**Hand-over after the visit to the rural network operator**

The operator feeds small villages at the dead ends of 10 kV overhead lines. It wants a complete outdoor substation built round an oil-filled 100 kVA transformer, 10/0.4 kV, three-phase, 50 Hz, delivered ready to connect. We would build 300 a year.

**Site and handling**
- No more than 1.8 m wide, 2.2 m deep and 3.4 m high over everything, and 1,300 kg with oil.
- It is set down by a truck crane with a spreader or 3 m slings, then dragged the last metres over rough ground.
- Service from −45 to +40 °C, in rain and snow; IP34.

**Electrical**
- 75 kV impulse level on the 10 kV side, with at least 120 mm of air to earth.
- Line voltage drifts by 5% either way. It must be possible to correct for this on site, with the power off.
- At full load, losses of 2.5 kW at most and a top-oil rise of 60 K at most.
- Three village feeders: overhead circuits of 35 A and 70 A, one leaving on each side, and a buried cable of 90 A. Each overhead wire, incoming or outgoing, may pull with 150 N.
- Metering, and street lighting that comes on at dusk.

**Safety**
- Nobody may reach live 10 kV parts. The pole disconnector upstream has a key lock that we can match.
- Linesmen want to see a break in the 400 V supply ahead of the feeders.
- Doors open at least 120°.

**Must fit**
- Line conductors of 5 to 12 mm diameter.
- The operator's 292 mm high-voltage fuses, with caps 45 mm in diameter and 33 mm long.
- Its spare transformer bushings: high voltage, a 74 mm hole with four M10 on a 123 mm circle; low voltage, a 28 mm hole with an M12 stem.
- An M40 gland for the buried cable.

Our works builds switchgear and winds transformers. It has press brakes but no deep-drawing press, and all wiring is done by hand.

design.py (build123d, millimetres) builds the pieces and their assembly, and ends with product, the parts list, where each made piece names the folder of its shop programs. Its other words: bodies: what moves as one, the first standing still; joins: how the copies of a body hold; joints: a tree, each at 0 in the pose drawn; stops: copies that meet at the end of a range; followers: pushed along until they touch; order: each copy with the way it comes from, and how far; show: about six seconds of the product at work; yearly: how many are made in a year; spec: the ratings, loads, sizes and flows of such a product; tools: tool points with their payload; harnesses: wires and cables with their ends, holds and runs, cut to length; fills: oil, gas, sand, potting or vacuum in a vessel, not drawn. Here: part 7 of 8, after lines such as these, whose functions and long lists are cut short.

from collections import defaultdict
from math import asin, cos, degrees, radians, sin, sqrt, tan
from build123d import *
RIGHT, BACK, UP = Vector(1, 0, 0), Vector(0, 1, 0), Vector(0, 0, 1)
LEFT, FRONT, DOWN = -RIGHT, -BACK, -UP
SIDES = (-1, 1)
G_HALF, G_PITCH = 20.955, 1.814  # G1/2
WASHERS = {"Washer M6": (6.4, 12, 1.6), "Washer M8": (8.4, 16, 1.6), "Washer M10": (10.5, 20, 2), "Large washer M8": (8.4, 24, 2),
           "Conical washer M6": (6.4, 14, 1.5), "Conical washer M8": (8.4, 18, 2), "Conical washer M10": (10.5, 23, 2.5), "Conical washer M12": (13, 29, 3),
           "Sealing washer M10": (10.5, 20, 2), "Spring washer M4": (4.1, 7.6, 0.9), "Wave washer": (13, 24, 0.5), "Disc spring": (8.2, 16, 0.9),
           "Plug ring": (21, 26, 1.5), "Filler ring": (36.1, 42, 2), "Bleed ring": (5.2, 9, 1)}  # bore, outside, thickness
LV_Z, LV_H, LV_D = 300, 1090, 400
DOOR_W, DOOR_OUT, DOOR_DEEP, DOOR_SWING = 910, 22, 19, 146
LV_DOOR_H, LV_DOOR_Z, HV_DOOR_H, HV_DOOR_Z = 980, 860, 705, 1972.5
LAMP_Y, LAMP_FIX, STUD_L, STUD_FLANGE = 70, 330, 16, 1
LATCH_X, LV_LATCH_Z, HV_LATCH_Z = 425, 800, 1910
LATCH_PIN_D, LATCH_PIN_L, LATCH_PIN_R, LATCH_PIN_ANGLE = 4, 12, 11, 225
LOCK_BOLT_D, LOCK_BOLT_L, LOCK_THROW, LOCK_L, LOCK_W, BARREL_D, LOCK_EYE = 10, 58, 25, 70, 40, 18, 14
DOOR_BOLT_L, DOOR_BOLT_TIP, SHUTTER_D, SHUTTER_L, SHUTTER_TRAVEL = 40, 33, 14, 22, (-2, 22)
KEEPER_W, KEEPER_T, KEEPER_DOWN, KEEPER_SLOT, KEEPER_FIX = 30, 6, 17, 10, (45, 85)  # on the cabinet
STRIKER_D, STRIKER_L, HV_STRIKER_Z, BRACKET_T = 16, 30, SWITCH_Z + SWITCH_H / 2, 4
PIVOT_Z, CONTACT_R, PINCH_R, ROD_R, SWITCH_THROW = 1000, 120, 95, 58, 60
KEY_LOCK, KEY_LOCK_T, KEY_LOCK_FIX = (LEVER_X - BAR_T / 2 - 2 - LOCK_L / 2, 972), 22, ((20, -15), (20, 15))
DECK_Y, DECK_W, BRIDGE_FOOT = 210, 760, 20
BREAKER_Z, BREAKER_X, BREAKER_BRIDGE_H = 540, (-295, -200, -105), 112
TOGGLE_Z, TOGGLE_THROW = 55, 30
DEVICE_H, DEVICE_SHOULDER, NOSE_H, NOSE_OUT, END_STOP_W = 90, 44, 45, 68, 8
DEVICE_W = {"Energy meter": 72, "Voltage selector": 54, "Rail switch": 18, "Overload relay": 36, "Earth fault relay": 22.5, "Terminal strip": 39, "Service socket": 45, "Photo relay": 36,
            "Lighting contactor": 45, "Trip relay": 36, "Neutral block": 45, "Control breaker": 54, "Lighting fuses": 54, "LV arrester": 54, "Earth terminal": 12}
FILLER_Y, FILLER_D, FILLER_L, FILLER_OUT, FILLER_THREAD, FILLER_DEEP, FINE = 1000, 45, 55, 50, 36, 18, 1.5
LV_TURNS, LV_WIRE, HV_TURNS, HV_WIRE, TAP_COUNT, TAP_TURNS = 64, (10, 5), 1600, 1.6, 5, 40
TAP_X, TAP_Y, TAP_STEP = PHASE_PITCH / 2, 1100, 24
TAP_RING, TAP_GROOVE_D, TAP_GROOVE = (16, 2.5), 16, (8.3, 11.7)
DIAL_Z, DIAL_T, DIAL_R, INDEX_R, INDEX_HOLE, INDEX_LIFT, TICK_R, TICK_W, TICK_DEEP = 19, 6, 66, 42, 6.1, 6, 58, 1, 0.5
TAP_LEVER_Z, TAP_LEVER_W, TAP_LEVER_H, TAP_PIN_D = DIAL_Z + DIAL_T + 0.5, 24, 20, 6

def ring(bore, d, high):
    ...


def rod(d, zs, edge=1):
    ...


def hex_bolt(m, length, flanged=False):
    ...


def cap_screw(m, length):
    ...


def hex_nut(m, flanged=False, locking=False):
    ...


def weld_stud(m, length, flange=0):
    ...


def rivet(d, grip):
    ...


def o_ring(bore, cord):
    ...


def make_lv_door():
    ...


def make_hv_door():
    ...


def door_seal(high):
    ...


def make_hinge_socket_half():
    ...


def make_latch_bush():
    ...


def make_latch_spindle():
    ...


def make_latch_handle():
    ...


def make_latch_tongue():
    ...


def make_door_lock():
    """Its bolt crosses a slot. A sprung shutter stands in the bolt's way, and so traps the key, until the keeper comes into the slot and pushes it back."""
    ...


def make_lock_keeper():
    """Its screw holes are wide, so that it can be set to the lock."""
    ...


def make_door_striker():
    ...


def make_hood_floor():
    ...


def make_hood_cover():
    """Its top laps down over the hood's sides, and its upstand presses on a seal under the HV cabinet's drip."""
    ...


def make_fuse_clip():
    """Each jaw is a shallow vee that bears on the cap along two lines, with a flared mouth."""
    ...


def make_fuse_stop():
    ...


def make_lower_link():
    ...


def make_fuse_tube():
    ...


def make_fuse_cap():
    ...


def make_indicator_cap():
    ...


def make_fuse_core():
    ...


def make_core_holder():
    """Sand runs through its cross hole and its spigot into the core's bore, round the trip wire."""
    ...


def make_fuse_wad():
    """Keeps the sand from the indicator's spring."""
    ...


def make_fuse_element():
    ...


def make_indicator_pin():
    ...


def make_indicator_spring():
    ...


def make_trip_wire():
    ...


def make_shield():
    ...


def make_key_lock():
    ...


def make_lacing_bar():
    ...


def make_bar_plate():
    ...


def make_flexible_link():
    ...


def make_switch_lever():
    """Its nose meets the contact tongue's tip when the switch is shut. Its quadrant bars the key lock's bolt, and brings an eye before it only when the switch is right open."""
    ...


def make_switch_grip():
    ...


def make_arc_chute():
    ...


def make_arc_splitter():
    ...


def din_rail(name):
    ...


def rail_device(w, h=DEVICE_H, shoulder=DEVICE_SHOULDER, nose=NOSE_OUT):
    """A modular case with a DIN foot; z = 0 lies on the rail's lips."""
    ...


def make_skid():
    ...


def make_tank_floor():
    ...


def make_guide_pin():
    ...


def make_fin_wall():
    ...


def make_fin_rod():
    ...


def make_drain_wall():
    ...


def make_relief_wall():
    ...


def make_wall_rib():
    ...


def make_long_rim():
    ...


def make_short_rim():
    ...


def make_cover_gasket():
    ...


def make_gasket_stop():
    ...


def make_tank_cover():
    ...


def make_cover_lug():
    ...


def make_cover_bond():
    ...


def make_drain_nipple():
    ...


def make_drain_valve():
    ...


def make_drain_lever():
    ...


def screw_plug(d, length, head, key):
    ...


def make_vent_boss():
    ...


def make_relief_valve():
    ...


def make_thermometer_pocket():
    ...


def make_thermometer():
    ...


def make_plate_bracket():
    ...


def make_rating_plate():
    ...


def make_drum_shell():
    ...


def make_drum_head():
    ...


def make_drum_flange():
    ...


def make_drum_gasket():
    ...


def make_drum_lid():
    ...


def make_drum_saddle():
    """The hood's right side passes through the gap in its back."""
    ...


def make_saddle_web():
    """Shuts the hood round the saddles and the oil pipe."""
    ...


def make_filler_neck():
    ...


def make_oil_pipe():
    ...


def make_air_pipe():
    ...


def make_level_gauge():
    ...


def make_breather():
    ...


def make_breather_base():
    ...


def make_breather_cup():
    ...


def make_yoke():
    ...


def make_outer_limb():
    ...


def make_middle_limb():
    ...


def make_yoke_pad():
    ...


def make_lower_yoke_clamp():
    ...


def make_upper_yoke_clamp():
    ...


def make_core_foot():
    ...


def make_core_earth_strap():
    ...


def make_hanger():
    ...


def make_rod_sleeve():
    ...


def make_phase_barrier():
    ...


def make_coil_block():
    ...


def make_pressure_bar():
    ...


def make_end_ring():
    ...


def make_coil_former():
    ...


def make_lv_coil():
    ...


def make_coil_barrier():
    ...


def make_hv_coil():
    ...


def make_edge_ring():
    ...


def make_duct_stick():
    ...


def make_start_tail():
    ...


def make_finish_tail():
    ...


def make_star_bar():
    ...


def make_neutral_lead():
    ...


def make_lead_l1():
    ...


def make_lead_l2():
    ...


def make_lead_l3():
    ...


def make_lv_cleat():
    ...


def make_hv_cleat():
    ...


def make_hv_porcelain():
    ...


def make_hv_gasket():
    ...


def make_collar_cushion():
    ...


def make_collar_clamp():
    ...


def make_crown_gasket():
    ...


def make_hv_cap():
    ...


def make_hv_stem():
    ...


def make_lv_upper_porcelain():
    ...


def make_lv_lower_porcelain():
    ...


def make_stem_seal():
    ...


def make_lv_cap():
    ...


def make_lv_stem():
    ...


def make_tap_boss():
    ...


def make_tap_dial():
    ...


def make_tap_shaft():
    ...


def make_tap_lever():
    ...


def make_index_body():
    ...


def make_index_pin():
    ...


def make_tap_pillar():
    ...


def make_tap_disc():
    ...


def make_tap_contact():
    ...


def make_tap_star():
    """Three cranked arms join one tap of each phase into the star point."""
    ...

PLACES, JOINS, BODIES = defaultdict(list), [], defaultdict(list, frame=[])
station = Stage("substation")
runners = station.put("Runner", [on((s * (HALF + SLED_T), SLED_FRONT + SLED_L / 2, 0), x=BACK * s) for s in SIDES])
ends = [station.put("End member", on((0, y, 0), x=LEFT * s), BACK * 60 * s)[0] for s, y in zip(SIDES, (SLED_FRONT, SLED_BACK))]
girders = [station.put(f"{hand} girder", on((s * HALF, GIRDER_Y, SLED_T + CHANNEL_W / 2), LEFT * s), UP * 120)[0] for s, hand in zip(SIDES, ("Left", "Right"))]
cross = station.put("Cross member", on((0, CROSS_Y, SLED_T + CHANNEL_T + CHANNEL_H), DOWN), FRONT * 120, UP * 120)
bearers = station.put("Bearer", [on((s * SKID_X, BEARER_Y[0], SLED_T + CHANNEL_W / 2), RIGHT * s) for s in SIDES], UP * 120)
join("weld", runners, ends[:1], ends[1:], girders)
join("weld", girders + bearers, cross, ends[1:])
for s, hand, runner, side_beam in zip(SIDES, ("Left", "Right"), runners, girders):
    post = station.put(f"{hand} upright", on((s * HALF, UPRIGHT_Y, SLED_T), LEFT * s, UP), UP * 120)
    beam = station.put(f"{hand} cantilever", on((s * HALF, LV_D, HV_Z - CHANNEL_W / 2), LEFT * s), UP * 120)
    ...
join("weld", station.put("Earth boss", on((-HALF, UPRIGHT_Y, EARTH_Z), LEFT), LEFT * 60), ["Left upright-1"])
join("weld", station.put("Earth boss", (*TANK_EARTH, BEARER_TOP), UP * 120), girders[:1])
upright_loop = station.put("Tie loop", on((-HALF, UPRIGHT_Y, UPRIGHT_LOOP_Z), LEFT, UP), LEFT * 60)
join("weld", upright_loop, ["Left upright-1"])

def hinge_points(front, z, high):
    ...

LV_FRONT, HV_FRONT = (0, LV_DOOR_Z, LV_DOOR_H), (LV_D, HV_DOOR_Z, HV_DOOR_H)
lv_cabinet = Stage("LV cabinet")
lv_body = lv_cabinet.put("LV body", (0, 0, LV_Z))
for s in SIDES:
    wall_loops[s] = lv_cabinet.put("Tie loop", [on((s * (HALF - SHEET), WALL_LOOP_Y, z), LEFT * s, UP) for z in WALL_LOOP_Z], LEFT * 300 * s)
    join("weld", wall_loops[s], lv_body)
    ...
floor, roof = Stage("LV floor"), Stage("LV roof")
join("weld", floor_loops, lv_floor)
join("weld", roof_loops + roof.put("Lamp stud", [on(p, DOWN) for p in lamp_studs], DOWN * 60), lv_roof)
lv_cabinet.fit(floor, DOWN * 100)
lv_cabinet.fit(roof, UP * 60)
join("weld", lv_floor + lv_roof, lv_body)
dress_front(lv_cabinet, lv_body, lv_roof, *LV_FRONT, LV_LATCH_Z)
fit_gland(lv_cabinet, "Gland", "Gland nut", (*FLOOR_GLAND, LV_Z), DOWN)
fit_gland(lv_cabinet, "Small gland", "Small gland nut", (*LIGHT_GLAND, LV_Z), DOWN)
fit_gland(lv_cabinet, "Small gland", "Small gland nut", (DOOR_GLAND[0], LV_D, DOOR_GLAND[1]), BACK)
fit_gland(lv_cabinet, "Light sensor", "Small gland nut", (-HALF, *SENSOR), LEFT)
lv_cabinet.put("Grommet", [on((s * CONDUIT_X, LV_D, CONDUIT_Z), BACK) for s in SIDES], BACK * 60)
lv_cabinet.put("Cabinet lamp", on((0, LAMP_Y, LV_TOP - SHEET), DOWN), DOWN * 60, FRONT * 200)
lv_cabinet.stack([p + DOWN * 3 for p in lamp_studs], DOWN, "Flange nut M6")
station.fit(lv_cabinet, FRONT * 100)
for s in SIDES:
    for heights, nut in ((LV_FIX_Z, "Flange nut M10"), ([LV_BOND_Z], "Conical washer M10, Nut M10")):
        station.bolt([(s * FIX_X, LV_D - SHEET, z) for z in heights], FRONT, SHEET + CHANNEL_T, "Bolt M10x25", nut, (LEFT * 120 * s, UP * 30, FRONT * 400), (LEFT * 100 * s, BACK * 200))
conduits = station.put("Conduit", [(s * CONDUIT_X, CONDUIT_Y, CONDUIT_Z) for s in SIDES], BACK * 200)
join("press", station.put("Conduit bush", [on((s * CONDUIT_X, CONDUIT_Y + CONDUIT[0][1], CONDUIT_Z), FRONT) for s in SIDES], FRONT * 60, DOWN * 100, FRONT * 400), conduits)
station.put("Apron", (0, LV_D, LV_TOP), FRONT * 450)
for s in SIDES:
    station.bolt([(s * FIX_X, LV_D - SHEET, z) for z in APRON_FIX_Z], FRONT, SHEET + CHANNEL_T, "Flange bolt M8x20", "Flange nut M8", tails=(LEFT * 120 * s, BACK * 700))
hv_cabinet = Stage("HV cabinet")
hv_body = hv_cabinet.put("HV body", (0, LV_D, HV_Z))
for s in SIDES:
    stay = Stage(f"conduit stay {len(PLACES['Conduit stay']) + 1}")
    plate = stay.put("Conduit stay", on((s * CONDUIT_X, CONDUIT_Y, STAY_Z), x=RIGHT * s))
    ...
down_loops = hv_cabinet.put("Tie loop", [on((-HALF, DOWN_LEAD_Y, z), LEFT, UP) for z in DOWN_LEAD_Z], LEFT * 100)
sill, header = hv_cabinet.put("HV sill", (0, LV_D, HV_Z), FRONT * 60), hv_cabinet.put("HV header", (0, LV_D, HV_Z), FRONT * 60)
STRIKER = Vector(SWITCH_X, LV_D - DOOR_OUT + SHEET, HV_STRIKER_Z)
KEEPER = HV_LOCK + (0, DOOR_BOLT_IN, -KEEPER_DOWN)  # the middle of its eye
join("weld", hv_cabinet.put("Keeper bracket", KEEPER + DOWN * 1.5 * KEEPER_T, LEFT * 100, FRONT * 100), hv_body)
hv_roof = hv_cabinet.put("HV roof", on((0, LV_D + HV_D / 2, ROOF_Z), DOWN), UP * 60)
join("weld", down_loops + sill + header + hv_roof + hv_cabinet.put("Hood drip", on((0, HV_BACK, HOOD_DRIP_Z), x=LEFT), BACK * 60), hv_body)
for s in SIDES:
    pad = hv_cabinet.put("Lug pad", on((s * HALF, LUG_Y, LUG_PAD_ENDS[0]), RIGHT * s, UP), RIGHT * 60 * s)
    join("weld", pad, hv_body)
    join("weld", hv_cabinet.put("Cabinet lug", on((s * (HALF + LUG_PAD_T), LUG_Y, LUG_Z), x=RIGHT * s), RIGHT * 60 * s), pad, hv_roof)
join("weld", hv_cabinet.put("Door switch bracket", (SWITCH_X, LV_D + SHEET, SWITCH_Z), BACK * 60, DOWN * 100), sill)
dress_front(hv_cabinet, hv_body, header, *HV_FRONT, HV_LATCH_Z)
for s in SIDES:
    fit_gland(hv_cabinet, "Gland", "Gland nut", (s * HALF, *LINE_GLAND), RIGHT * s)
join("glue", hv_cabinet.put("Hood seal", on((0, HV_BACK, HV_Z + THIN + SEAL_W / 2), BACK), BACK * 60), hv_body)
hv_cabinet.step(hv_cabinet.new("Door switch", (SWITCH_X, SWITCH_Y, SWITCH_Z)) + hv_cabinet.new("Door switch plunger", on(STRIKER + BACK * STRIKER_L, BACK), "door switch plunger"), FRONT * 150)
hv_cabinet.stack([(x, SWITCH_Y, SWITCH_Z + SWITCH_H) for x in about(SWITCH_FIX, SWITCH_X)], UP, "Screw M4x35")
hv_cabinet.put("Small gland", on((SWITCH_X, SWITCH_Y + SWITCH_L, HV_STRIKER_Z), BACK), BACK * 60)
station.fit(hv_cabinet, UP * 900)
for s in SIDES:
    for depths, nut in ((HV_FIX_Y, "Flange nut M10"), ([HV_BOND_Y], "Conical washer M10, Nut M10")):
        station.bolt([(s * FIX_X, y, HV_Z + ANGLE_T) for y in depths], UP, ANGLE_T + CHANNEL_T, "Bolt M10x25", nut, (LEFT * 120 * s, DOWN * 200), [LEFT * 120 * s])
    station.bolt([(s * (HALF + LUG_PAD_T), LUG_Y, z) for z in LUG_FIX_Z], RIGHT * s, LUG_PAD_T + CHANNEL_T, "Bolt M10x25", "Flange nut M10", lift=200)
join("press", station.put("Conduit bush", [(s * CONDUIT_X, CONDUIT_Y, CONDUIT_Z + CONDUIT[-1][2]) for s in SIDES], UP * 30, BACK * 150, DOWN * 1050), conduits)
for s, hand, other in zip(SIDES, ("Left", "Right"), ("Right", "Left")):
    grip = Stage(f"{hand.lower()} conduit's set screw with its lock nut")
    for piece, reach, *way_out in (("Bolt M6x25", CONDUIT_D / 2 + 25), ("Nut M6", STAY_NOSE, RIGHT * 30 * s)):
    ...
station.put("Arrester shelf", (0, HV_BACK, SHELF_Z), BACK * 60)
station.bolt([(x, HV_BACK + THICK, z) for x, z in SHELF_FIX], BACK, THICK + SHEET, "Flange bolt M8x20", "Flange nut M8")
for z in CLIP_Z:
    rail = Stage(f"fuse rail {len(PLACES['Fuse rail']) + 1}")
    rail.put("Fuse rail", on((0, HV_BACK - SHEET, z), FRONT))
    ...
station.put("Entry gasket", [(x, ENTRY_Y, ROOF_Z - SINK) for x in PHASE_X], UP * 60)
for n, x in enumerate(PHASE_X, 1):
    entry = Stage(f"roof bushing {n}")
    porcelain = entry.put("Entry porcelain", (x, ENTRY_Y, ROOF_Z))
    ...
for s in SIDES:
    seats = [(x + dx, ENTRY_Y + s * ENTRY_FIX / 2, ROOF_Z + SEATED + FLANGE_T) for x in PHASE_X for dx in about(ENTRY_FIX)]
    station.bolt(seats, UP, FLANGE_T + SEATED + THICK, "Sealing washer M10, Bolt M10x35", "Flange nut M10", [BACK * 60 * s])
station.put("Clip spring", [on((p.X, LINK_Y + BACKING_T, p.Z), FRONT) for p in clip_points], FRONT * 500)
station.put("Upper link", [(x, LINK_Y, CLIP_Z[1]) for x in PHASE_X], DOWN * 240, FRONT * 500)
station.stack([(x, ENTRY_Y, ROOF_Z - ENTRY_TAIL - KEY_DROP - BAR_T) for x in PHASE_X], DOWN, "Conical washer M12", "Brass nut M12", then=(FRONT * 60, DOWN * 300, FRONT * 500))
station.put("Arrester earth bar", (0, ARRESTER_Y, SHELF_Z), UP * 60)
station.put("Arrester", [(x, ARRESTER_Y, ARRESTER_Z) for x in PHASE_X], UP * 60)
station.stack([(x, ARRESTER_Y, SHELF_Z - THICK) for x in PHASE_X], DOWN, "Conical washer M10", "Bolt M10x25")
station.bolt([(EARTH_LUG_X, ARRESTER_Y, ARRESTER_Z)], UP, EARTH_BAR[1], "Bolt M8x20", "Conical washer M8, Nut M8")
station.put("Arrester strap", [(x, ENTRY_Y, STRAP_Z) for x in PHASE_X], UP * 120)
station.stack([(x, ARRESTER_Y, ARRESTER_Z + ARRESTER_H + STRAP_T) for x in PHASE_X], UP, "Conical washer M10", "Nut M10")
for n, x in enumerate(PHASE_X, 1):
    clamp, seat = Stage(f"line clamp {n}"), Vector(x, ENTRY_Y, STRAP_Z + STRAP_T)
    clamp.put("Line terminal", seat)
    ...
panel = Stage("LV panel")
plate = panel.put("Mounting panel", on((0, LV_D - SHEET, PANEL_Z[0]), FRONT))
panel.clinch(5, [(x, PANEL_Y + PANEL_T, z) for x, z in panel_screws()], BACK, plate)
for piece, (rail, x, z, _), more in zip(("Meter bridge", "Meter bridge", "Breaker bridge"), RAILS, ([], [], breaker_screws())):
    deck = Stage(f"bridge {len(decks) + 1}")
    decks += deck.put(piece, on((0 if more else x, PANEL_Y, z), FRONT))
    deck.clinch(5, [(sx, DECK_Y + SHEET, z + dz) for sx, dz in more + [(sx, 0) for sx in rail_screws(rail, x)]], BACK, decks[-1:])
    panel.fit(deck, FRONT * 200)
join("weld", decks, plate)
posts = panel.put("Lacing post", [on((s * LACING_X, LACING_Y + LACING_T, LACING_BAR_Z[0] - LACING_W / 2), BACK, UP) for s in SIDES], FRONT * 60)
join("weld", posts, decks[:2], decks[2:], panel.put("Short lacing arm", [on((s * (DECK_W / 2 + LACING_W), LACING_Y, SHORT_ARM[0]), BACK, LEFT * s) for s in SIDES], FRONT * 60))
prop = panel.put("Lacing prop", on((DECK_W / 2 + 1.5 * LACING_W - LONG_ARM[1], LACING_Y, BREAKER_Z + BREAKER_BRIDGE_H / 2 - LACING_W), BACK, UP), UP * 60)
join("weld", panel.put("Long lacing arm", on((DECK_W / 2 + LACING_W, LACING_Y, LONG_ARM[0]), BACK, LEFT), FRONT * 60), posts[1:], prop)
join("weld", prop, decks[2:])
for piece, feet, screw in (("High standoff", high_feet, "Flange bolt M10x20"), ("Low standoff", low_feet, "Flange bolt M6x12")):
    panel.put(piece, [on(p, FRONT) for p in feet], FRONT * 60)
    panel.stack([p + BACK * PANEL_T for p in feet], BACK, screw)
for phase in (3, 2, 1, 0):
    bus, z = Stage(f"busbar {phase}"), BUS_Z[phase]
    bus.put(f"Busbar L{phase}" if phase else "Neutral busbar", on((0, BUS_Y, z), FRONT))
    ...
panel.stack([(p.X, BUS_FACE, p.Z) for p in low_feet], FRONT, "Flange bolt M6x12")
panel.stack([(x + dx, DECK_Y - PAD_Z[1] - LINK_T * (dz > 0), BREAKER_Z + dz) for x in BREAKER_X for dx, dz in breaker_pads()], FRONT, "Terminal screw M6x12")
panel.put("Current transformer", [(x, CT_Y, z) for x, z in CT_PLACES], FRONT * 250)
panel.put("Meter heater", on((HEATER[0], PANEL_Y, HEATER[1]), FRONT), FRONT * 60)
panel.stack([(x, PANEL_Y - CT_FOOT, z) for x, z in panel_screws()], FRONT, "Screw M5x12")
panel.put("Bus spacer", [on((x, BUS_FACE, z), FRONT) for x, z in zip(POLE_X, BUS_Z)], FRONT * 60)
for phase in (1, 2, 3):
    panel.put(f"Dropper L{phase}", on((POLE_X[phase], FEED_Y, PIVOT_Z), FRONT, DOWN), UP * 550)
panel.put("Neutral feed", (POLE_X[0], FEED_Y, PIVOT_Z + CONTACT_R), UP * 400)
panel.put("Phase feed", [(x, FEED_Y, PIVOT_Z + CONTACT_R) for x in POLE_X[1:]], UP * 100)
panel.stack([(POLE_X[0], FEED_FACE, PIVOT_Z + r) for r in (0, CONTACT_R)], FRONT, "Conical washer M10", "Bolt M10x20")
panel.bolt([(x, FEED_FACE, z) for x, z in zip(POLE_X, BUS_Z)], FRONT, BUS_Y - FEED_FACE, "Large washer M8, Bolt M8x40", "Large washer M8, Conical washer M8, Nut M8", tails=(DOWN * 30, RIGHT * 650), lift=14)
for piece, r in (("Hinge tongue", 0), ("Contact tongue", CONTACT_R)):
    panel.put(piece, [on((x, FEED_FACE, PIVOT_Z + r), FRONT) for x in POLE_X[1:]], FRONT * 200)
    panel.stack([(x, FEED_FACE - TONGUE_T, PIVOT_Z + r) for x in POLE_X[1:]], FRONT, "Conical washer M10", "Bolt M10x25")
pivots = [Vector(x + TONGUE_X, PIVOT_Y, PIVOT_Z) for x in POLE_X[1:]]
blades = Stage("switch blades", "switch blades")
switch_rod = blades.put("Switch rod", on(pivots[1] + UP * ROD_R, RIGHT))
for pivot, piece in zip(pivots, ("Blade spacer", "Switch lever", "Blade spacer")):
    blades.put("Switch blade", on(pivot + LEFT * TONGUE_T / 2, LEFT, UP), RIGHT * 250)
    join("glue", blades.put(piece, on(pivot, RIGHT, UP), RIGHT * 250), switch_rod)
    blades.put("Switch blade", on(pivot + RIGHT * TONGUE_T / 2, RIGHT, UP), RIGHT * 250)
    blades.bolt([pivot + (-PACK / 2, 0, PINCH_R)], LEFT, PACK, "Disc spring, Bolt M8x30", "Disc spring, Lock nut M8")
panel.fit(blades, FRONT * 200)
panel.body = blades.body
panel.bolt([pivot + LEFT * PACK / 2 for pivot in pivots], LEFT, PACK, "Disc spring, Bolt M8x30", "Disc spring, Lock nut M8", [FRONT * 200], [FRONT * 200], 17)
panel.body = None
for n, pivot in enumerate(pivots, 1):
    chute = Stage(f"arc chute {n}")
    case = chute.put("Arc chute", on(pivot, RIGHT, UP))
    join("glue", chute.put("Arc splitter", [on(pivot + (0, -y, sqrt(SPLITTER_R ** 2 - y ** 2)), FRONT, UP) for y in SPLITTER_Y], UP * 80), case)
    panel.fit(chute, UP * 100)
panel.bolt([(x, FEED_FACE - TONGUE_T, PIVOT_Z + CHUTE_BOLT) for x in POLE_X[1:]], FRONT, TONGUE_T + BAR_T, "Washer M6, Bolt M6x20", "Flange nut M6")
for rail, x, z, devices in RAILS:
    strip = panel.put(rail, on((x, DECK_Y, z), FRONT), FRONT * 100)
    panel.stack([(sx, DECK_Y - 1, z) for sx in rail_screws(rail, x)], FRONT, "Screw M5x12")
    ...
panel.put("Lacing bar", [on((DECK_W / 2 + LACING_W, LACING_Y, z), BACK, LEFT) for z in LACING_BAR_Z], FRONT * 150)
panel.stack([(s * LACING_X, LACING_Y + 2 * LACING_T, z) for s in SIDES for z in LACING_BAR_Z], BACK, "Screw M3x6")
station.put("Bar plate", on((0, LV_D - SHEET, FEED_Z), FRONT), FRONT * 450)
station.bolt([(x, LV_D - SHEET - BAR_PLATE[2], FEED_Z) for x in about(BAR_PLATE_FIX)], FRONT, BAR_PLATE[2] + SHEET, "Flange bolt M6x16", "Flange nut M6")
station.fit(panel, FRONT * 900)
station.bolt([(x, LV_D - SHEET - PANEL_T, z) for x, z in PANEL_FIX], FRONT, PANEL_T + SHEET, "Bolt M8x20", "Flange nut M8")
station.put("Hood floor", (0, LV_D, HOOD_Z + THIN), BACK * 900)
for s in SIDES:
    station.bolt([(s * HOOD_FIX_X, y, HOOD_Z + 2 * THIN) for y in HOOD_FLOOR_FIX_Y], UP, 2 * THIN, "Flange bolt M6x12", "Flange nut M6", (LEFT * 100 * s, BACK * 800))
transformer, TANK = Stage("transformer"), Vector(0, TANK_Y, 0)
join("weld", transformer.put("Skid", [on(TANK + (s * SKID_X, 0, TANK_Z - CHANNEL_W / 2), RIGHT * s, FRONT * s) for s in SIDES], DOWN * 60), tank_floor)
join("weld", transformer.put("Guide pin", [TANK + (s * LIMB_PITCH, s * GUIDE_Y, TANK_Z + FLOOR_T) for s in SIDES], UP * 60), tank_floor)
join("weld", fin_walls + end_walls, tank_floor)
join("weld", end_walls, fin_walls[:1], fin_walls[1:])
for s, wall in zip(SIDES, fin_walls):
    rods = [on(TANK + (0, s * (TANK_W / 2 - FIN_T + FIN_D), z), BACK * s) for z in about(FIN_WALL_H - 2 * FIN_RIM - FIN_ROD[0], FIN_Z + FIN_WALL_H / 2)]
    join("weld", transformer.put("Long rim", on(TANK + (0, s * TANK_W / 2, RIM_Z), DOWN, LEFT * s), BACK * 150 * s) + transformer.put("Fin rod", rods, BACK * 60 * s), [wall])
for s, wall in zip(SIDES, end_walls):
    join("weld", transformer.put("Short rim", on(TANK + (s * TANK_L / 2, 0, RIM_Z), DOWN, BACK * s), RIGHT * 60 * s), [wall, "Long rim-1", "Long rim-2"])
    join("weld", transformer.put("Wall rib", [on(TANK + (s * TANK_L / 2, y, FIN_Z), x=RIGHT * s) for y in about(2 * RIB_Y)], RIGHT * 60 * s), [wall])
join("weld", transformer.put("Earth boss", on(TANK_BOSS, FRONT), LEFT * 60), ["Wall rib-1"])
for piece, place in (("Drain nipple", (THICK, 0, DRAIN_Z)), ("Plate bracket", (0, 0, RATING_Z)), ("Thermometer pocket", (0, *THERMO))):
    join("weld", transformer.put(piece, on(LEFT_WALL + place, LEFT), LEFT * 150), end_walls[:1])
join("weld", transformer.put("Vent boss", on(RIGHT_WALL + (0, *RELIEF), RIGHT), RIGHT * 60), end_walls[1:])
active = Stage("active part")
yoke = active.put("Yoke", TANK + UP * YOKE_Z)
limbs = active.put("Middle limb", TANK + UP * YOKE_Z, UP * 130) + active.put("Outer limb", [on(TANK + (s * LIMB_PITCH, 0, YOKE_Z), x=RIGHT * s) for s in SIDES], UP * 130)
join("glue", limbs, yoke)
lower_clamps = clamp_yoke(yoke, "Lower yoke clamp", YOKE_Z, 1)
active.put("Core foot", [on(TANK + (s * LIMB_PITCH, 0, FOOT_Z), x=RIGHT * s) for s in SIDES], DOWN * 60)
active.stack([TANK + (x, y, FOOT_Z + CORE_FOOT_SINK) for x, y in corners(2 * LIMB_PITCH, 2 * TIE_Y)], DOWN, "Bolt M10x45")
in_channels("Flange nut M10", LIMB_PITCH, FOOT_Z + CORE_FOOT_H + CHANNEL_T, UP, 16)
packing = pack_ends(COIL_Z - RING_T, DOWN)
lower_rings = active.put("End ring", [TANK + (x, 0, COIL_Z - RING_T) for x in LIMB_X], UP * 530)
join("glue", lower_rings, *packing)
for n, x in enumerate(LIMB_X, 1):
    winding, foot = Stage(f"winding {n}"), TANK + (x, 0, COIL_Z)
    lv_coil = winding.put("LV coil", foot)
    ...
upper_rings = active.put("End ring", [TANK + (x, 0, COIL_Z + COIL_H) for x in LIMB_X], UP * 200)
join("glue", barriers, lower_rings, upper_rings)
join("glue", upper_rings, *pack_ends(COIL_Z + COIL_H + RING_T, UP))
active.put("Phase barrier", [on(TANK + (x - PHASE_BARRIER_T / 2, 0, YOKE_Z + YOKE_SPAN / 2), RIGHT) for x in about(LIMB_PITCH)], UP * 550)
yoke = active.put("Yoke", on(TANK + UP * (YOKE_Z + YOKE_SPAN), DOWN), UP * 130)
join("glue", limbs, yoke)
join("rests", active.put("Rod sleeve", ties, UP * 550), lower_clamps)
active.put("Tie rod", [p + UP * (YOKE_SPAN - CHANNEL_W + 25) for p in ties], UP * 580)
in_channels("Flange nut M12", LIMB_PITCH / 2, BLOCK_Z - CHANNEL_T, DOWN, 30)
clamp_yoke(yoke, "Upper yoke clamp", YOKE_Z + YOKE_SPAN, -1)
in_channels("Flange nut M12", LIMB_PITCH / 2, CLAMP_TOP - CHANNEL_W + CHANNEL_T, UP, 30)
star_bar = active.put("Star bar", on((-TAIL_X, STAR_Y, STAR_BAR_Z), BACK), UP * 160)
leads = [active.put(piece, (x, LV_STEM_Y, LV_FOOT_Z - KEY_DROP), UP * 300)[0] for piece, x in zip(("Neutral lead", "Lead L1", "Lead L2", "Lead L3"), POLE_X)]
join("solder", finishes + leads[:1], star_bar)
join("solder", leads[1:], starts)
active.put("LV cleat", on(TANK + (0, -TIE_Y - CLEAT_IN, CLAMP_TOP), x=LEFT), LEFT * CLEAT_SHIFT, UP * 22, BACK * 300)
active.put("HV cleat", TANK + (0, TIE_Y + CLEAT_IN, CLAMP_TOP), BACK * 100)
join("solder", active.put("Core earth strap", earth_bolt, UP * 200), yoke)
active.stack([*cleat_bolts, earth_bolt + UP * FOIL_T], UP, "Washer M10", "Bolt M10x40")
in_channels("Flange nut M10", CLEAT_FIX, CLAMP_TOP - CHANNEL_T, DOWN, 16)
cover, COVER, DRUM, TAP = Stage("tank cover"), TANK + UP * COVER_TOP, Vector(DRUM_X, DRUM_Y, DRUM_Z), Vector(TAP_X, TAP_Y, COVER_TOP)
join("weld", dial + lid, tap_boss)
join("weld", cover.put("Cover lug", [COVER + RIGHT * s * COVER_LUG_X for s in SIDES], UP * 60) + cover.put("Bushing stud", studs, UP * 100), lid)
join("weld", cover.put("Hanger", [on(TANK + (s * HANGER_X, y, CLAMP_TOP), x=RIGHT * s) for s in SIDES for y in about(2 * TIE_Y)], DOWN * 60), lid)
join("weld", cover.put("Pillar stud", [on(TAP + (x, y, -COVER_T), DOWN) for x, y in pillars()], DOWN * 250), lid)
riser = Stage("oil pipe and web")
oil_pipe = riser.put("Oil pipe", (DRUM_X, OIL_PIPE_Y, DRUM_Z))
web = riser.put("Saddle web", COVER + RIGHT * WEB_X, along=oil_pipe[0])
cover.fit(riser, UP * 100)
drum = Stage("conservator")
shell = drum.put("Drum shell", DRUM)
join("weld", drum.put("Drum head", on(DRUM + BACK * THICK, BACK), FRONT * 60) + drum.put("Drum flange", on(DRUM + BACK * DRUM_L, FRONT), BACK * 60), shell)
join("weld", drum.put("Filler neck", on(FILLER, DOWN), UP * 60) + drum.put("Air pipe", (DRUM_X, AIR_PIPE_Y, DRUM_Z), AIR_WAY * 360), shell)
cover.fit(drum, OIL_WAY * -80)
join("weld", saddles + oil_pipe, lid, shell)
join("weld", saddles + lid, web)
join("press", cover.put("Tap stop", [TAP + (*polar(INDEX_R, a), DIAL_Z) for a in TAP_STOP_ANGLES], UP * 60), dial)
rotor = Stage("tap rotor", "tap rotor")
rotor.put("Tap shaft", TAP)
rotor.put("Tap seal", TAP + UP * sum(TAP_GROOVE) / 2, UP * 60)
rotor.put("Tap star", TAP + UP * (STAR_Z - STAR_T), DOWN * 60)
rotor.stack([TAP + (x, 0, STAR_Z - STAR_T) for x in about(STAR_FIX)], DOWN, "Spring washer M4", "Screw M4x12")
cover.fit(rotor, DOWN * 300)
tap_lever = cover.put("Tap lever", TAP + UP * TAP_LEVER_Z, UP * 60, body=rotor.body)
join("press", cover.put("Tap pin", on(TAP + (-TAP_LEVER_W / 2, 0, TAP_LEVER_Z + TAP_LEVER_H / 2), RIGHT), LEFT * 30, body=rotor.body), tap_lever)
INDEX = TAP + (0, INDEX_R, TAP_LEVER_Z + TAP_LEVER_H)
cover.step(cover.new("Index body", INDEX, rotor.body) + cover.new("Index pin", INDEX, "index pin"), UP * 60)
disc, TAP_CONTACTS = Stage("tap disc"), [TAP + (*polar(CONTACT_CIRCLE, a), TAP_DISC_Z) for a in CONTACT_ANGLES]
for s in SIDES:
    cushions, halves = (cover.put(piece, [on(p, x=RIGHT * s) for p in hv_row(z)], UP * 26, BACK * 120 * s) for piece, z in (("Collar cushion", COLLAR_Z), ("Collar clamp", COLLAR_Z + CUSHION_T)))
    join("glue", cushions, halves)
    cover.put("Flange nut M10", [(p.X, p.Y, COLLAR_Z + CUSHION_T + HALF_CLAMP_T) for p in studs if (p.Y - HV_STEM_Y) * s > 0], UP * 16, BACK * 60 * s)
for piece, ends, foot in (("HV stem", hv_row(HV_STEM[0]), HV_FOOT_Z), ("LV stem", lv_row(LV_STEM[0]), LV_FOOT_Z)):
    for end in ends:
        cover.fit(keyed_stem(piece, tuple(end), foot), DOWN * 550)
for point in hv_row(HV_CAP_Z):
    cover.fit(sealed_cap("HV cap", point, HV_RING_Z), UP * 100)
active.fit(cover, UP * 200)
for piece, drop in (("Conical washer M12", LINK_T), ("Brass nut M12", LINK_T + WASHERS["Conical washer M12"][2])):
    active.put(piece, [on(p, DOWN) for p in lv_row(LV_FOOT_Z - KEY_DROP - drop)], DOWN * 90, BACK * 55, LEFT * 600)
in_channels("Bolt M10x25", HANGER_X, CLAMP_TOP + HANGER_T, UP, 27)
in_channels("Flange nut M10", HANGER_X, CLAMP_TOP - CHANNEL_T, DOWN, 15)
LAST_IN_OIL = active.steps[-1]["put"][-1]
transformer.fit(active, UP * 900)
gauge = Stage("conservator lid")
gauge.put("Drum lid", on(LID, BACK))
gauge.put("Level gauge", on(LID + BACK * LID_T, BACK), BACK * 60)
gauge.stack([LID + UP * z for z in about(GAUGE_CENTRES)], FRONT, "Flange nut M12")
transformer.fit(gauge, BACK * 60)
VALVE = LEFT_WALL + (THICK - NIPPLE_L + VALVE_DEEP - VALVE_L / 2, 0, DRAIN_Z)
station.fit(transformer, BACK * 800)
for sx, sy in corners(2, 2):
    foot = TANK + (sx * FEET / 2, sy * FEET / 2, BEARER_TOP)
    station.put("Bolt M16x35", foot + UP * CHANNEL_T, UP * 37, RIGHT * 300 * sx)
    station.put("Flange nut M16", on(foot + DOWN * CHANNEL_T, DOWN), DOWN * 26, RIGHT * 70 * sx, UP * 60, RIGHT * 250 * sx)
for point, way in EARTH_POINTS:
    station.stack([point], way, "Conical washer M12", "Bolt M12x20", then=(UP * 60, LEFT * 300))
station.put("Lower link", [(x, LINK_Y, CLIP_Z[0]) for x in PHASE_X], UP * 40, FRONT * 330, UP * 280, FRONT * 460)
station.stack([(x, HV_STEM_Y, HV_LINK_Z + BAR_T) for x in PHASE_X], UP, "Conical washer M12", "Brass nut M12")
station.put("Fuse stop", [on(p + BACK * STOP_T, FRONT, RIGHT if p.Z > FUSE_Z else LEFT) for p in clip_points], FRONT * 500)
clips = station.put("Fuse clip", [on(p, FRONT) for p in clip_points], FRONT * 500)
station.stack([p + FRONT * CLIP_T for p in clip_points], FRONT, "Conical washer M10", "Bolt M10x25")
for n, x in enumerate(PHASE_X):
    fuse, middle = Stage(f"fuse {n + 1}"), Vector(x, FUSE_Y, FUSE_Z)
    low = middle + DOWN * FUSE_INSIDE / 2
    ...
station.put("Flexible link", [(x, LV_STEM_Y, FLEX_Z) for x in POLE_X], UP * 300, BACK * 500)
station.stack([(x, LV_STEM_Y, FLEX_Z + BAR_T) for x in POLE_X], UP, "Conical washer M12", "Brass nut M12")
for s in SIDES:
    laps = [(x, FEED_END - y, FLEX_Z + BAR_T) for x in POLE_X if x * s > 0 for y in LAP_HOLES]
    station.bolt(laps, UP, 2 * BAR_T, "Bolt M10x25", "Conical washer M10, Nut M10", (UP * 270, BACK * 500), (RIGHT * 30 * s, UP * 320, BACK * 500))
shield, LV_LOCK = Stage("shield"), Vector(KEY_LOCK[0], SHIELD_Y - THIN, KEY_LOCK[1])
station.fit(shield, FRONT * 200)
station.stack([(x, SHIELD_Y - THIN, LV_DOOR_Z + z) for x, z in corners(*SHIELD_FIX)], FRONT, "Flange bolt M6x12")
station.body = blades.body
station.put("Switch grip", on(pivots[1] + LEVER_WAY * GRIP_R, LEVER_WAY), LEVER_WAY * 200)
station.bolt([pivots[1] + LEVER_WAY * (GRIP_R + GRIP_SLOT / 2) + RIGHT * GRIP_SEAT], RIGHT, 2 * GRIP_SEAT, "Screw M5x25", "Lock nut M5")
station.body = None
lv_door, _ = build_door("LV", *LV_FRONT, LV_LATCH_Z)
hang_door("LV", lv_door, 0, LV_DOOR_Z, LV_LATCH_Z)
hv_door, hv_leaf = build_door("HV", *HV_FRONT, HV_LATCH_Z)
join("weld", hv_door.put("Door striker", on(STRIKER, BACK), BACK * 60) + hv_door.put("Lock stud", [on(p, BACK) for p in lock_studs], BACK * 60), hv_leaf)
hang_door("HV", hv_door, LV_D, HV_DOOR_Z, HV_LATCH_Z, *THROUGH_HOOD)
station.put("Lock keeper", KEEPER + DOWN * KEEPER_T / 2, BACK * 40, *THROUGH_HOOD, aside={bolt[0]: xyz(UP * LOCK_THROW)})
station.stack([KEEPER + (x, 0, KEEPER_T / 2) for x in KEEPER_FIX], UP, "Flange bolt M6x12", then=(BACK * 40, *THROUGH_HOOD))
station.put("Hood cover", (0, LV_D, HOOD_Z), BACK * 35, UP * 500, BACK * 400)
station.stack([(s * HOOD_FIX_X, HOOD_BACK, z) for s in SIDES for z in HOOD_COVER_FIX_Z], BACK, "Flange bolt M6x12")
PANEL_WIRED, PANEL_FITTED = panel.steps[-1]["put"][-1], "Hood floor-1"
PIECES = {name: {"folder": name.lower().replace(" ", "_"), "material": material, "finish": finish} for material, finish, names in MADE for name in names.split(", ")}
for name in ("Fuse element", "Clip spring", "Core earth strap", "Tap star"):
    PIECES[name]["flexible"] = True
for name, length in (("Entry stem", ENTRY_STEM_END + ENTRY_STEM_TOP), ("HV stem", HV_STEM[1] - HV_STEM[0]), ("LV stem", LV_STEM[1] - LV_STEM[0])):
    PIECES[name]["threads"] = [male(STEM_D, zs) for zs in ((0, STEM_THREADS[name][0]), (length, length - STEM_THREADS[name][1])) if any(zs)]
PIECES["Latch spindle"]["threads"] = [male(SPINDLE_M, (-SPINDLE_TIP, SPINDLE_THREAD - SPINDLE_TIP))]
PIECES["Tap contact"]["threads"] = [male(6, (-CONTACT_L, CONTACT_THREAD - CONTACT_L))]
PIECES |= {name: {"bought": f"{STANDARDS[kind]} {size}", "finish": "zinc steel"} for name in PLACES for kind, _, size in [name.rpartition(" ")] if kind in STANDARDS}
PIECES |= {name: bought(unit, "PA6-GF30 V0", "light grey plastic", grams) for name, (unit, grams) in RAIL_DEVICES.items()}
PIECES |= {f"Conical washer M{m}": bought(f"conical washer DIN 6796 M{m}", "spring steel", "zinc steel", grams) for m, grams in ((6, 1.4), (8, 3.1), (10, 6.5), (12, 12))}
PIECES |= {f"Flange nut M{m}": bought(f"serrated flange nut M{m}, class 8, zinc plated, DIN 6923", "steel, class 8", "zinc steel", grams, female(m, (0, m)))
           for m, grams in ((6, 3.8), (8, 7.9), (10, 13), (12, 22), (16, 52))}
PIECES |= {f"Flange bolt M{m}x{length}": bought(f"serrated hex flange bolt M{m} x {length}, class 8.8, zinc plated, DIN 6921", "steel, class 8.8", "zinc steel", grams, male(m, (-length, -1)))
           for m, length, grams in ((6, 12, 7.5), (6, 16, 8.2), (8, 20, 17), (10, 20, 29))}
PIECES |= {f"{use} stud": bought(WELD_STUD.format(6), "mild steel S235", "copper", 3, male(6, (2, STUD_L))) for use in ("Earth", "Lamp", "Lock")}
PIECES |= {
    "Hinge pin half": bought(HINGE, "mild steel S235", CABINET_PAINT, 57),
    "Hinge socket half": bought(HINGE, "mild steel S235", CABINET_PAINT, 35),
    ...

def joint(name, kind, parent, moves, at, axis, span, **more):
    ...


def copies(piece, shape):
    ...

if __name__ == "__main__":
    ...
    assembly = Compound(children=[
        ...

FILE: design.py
        *copies("Bolt M8x30", hex_bolt(8, 30)),  # Bolt M8x30
        *copies("Lock nut M8", hex_nut(8, locking=True)),  # Lock nut M8
        *copies("Switch lever", make_switch_lever()),  # Switch lever
        *copies("Arc chute", make_arc_chute()),  # Arc chute
        *copies("Arc splitter", make_arc_splitter()),  # Arc splitter
        *copies("Washer M6", ring(*WASHERS["Washer M6"])),  # Washer M6
        *copies("Short rail", din_rail("Short rail")),  # Short rail
        *copies("End stop", rail_device(END_STOP_W, NOSE_H, 20, 28)),  # End stop
        *copies("Energy meter", rail_device(DEVICE_W["Energy meter"])),  # Energy meter
        *copies("Voltage selector", rail_device(DEVICE_W["Voltage selector"])),  # Voltage selector
        *copies("Rail switch", rail_device(DEVICE_W["Rail switch"])),  # Rail switch
        *copies("Overload relay", rail_device(DEVICE_W["Overload relay"])),  # Overload relay
        *copies("Earth fault relay", rail_device(DEVICE_W["Earth fault relay"])),  # Earth fault relay
        *copies("Terminal strip", rail_device(DEVICE_W["Terminal strip"])),  # Terminal strip
        *copies("Long rail", din_rail("Long rail")),  # Long rail
        *copies("Service socket", rail_device(DEVICE_W["Service socket"])),  # Service socket
        *copies("Photo relay", rail_device(DEVICE_W["Photo relay"])),
        *copies("Lighting contactor", rail_device(DEVICE_W["Lighting contactor"])),  # Lighting contactor
        *copies("Trip relay", rail_device(DEVICE_W["Trip relay"])),  # Trip relay
        *copies("Neutral block", rail_device(DEVICE_W["Neutral block"])),  # Neutral block
        *copies("Control breaker", rail_device(DEVICE_W["Control breaker"])),  # Control breaker
        *copies("Lighting fuses", rail_device(DEVICE_W["Lighting fuses"])),  # Lighting fuses
        *copies("LV arrester", rail_device(DEVICE_W["LV arrester"])),  # LV arrester
        *copies("Earth terminal", rail_device(DEVICE_W["Earth terminal"])),  # Earth terminal
        *copies("Lacing bar", make_lacing_bar()),  # Lacing bar
        *copies("Screw M3x6", cap_screw(3, 6)),  # Screw M3x6
        *copies("Bar plate", make_bar_plate()),  # Bar plate
        *copies("Flange bolt M6x16", hex_bolt(6, 16, flanged=True)),  # Flange bolt M6x16
        *copies("Hood floor", make_hood_floor()),  # Hood floor
        *copies("Tank floor", make_tank_floor()),  # Tank floor
        *copies("Skid", make_skid()),  # Skid
        *copies("Guide pin", make_guide_pin()),  # Guide pin
        *copies("Fin wall", make_fin_wall()),  # Fin wall
        *copies("Drain wall", make_drain_wall()),  # Drain wall
        *copies("Relief wall", make_relief_wall()),  # Relief wall
        *copies("Long rim", make_long_rim()),  # Long rim
        *copies("Fin rod", make_fin_rod()),  # Fin rod
        *copies("Short rim", make_short_rim()),  # Short rim
        *copies("Wall rib", make_wall_rib()),  # Wall rib
        *copies("Drain nipple", make_drain_nipple()),  # Drain nipple
        *copies("Plate bracket", make_plate_bracket()),  # Plate bracket
        *copies("Thermometer pocket", make_thermometer_pocket()),  # Thermometer pocket
        *copies("Vent boss", make_vent_boss()),  # Vent boss
        *copies("Rating plate", make_rating_plate()),  # Rating plate
        *copies("Plate rivet", rivet(3, 3)),  # Plate rivet
        *copies("Cover gasket", make_cover_gasket()),  # Cover gasket
        *copies("Gasket stop", make_gasket_stop()),  # Gasket stop
        *copies("Yoke", make_yoke()),  # Yoke
        *copies("Middle limb", make_middle_limb()),  # Middle limb
        *copies("Outer limb", make_outer_limb()),  # Outer limb
        *copies("Yoke pad", make_yoke_pad()),  # Yoke pad
        *copies("Lower yoke clamp", make_lower_yoke_clamp()),  # Lower yoke clamp
        *copies("Cross stud", rod(12, (-170, 0))),  # Cross stud
        *copies("Flange nut M12", hex_nut(12, flanged=True)),  # Flange nut M12
        *copies("Core foot", make_core_foot()),  # Core foot
        *copies("Bolt M10x45", hex_bolt(10, 45)),  # Bolt M10x45
        *copies("Coil block", make_coil_block()),  # Coil block
        *copies("Pressure bar", make_pressure_bar()),  # Pressure bar
        *copies("End ring", make_end_ring()),  # End ring
        *copies("LV coil", make_lv_coil()),  # LV coil
        *copies("Start tail", make_start_tail()),  # Start tail
        *copies("Finish tail", make_finish_tail()),  # Finish tail
        *copies("Coil former", make_coil_former()),  # Coil former
        *copies("Duct stick", make_duct_stick()),  # Duct stick
        *copies("Coil barrier", make_coil_barrier()),  # Coil barrier
        *copies("Edge ring", make_edge_ring()),  # Edge ring
        *copies("HV coil", make_hv_coil()),  # HV coil
        *copies("Phase barrier", make_phase_barrier()),  # Phase barrier
        *copies("Rod sleeve", make_rod_sleeve()),  # Rod sleeve
        *copies("Tie rod", rod(12, (-480, 0))),  # Tie rod
        *copies("Upper yoke clamp", make_upper_yoke_clamp()),  # Upper yoke clamp
        *copies("Star bar", make_star_bar()),  # Star bar
        *copies("Neutral lead", make_neutral_lead()),  # Neutral lead
        *copies("Lead L1", make_lead_l1()),  # Lead L1
        *copies("Lead L2", make_lead_l2()),  # Lead L2
        *copies("Lead L3", make_lead_l3()),  # Lead L3
        *copies("LV cleat", make_lv_cleat()),  # LV cleat
        *copies("HV cleat", make_hv_cleat()),  # HV cleat
        *copies("Core earth strap", make_core_earth_strap()),  # Core earth strap
        *copies("Washer M10", ring(*WASHERS["Washer M10"])),  # Washer M10
        *copies("Bolt M10x40", hex_bolt(10, 40)),  # Bolt M10x40
        *copies("Tank cover", make_tank_cover()),  # Tank cover
        *copies("Tap boss", make_tap_boss()),  # Tap boss
        *copies("Tap dial", make_tap_dial()),  # Tap dial
        *copies("Cover lug", make_cover_lug()),  # Cover lug
        *copies("Bushing stud", weld_stud(10, 50)),  # Bushing stud
        *copies("Hanger", make_hanger()),  # Hanger
        *copies("Pillar stud", weld_stud(8, STUD_L)),  # Pillar stud
        *copies("Oil pipe", make_oil_pipe()),  # Oil pipe
        *copies("Saddle web", make_saddle_web()),  # Saddle web
        *copies("Drum saddle", make_drum_saddle()),  # Drum saddle
        *copies("Drum shell", make_drum_shell()),  # Drum shell
        *copies("Drum head", make_drum_head()),  # Drum head
        *copies("Drum flange", make_drum_flange()),  # Drum flange
        *copies("Filler neck", make_filler_neck()),  # Filler neck
        *copies("Air pipe", make_air_pipe()),  # Air pipe
        *copies("Tap stop", rod(TAP_PIN_D, (0, 12), 0.6)),  # Tap stop
        *copies("Tap shaft", make_tap_shaft()),  # Tap shaft
        *copies("Tap seal", o_ring(*TAP_RING)),  # Tap seal
        *copies("Tap star", make_tap_star()),  # Tap star
        *copies("Spring washer M4", ring(*WASHERS["Spring washer M4"])),  # Spring washer M4
        *copies("Screw M4x12", cap_screw(4, 12)),  # Screw M4x12
        *copies("Tap lever", make_tap_lever()),  # Tap lever
        *copies("Tap pin", rod(4, (0, TAP_LEVER_W), 0.4)),  # Tap pin
        *copies("Index body", make_index_body()),  # Index body
        *copies("Index pin", make_index_pin()),  # Index pin
        *copies("Tap pillar", make_tap_pillar()),  # Tap pillar
        *copies("Tap disc", make_tap_disc()),  # Tap disc
        *copies("Tap contact", make_tap_contact()),  # Tap contact
        *copies("HV gasket", make_hv_gasket()),  # HV gasket
        *copies("HV porcelain", make_hv_porcelain()),  # HV porcelain
        *copies("Collar cushion", make_collar_cushion()),  # Collar cushion
        *copies("Collar clamp", make_collar_clamp()),  # Collar clamp
        *copies("LV upper porcelain", make_lv_upper_porcelain()),  # LV upper porcelain
        *copies("LV lower porcelain", make_lv_lower_porcelain()),  # LV lower porcelain
        *copies("HV stem", make_hv_stem()),  # HV stem
        *copies("LV stem", make_lv_stem()),  # LV stem
        *copies("Crown gasket", make_crown_gasket()),  # Crown gasket
        *copies("HV cap", make_hv_cap()),  # HV cap
        *copies("Bleed ring", ring(*WASHERS["Bleed ring"])),  # Bleed ring
        *copies("Stem seal", make_stem_seal()),  # Stem seal
        *copies("LV cap", make_lv_cap()),  # LV cap
        *copies("Cover bond", make_cover_bond()),  # Cover bond
        *copies("Bolt M10x30", hex_bolt(10, 30)),  # Bolt M10x30
        *copies("Drum gasket", make_drum_gasket()),  # Drum gasket
        *copies("Drum lid", make_drum_lid()),  # Drum lid
        *copies("Level gauge", make_level_gauge()),  # Level gauge
        *copies("Bolt M8x25", hex_bolt(8, 25)),  # Bolt M8x25
        *copies("Drain valve", make_drain_valve()),  # Drain valve
        *copies("Drain lever", make_drain_lever()),  # Drain lever
        *copies("Plug ring", ring(*WASHERS["Plug ring"])),  # Plug ring
        *copies("Plug", screw_plug(G_HALF, 14, 26, 10)),  # Plug
        *copies("Relief valve", make_relief_valve()),  # Relief valve
        *copies("Thermometer", make_thermometer()),  # Thermometer
        *copies("Filler ring", ring(*WASHERS["Filler ring"])),  # Filler ring
        *copies("Filler plug", screw_plug(FILLER_THREAD, 16, 42, 19)),  # Filler plug
        *copies("Breather", make_breather()),  # Breather
        *copies("Breather glass", ring(74, 80, 106)),  # Breather glass
        *copies("Breather base", make_breather_base()),  # Breather base
        *copies("Breather cup", make_breather_cup()),  # Breather cup
        *copies("Bolt M16x35", hex_bolt(16, 35)),  # Bolt M16x35
        *copies("Flange nut M16", hex_nut(16, flanged=True)),  # Flange nut M16
        *copies("Bolt M12x20", hex_bolt(12, 20)),  # Bolt M12x20
        *copies("Lower link", make_lower_link()),  # Lower link
        *copies("Fuse stop", make_fuse_stop()),  # Fuse stop
        *copies("Fuse clip", make_fuse_clip()),  # Fuse clip
        *copies("Fuse core", make_fuse_core()),  # Fuse core
        *copies("Core holder", make_core_holder()),  # Core holder
        *copies("Fuse element", make_fuse_element()),  # Fuse element
        *copies("Fuse wad", make_fuse_wad()),  # Fuse wad
        *copies("Indicator spring", make_indicator_spring()),  # Indicator spring
        *copies("Indicator pin", make_indicator_pin()),  # Indicator pin
        *copies("Trip wire", make_trip_wire()),  # Trip wire
        *copies("Fuse tube", make_fuse_tube()),  # Fuse tube
        *copies("Indicator cap", make_indicator_cap()),  # Indicator cap
        *copies("Fuse cap", make_fuse_cap()),  # Fuse cap
        *copies("Flexible link", make_flexible_link()),  # Flexible link
        *copies("Shield", make_shield()),  # Shield
        *copies("Key lock", make_key_lock()),  # Key lock
        *copies("Lock bolt", rod(LOCK_BOLT_D, (0, LOCK_BOLT_L))),  # Lock bolt
        *copies("Screw M5x30", cap_screw(5, 30)),  # Screw M5x30
        *copies("Switch grip", make_switch_grip()),  # Switch grip
        *copies("Screw M5x25", cap_screw(5, 25)),  # Screw M5x25
        *copies("Lock nut M5", hex_nut(5, locking=True)),  # Lock nut M5
        *copies("LV door", make_lv_door()),  # LV door
        *copies("Latch bush", make_latch_bush()),  # Latch bush
        *copies("Hinge socket half", make_hinge_socket_half()),  # Hinge socket half
        *copies("Latch pin", rod(LATCH_PIN_D, (0, LATCH_PIN_L), 0.4)),  # Latch pin
        *copies("Latch spindle", make_latch_spindle()),  # Latch spindle
        *copies("Latch handle", make_latch_handle()),  # Latch handle
        *copies("Wave washer", ring(*WASHERS["Wave washer"])),  # Wave washer
        *copies("LV door seal", door_seal(LV_DOOR_H)),  # LV door seal
        *copies("Latch tongue", make_latch_tongue()),  # Latch tongue
        *copies("Washer M8", ring(*WASHERS["Washer M8"])),  # Washer M8
        *copies("HV door", make_hv_door()),  # HV door
        *copies("HV door seal", door_seal(HV_DOOR_H)),  # HV door seal
        *copies("Door striker", make_door_striker()),  # Door striker
        *copies("Lock stud", weld_stud(6, STUD_L, STUD_FLANGE)),  # Lock stud
        *copies("Door lock bolt", rod(LOCK_BOLT_D, (0, DOOR_BOLT_L))),  # Door lock bolt
        *copies("Door lock", make_door_lock()),  # Door lock
        *copies("Door lock shutter", rod(SHUTTER_D, (0, SHUTTER_L))),  # Door lock shutter
        *copies("Lock keeper", make_lock_keeper()),  # Lock keeper
        *copies("Hood cover", make_hood_cover()),  # Hood cover
    ])

TAP_END = TAP_COUNT // 2 * TAP_STEP
product = {
    "name": "Packaged transformer substation 100 kVA, 10/0.4 kV",
    "yearly": 300,
    "pieces": PIECES,

    "bodies": dict(BODIES),
    "joins": JOINS,
    "joints": [
        joint("LV door", "hinge", "frame", "LV door", hinge_points(*LV_FRONT)[0], DOWN, (0, DOOR_SWING), after={"LV latch": 90}, lifts_off=True),
        joint("HV door", "hinge", "frame", "HV door", hinge_points(*HV_FRONT)[0], DOWN, (0, DOOR_SWING), after={"HV lock": LOCK_THROW, "HV latch": 90}, lifts_off=True),
        joint("LV latch", "hinge", "LV door", "LV latch", (LATCH_X, -DOOR_OUT, LV_LATCH_Z), FRONT, (0, 90), holds_by=["Wave washer-1", "Latch bush-1"]),
        joint("HV latch", "hinge", "HV door", "HV latch", (LATCH_X, LV_D - DOOR_OUT, HV_LATCH_Z), FRONT, (0, 90), holds_by=["Wave washer-2", "Latch bush-2"]),
        joint("HV lock", "slide", "HV door", "door lock bolt", KEEPER, UP, (0, LOCK_THROW), holds_by=["Door lock bolt-1", "Door lock-1"]),
        joint("lock shutter", "slide", "HV door", "door lock shutter", KEEPER + FRONT * KEEPER_W / 2, BACK, SHUTTER_TRAVEL),
        joint("door switch", "slide", "frame", "door switch plunger", STRIKER + BACK * STRIKER_L, BACK, (-4, 2)),
        joint("main switch", "hinge", "frame", "switch blades", pivots[1], RIGHT, (0, SWITCH_THROW), holds_by=["Switch blade-3", "Hinge tongue-2"]),
        joint("key interlock", "slide", "frame", "lock bolt", LV_LOCK + FRONT * KEY_LOCK_T / 2, RIGHT, (0, LOCK_THROW), after={"main switch": SWITCH_THROW}, holds_by=["Lock bolt-1", "Key lock-1"]),
        *[joint(f"feeder {n}", "hinge", "frame", f"toggle {n}", (x, DECK_Y - TOGGLE_Z, BREAKER_Z), RIGHT, (0, TOGGLE_THROW), holds_by=[f"Breaker toggle-{n}", f"Breaker-{n}"]) for n, x in enumerate(BREAKER_X, 1)],
        joint("tap switch", "hinge", "frame", "tap rotor", TAP, UP, (-TAP_END, TAP_END), after={"tap lock": INDEX_LIFT}, holds_by=["Index pin-1", "Tap dial-1"]),
        joint("tap lock", "slide", "tap rotor", "index pin", INDEX, UP, (0, INDEX_LIFT)),
        joint("drain valve", "hinge", "frame", "drain lever", VALVE, UP, (0, 90), holds_by=["Drain lever-1", "Drain valve-1"]),
    ],
    "stops": [
        *[{"joint": f"{side} door", "at": at, "between": [f"{side} {piece}-1", f"{side} body-1"]} for side in ("LV", "HV") for at, piece in ((0, "door seal"), (DOOR_SWING, "door"))],
        *[{"joint": f"{side} latch", "at": at, "between": [f"Latch tongue-{n}", f"Latch pin-{n}"]} for n, side in ((1, "LV"), (2, "HV")) for at in (0, 90)],
        {"joint": "main switch", "at": 0, "between": ["Switch lever-1", "Contact tongue-2"]},
        {"joint": "main switch", "at": SWITCH_THROW, "between": ["Switch lever-1", "Shield-1"]},
        *[{"joint": "tap switch", "at": s * TAP_END, "between": ["Tap lever-1", f"Tap stop-{n}"]} for n, s in enumerate(SIDES, 1)],
    ],
    "followers": [{"joint": "door switch", "between": ["Door switch plunger-1", "Door striker-1"], "toward": -1},
                  {"joint": "lock shutter", "between": ["Door lock shutter-1", "Lock keeper-1"], "toward": 1}],
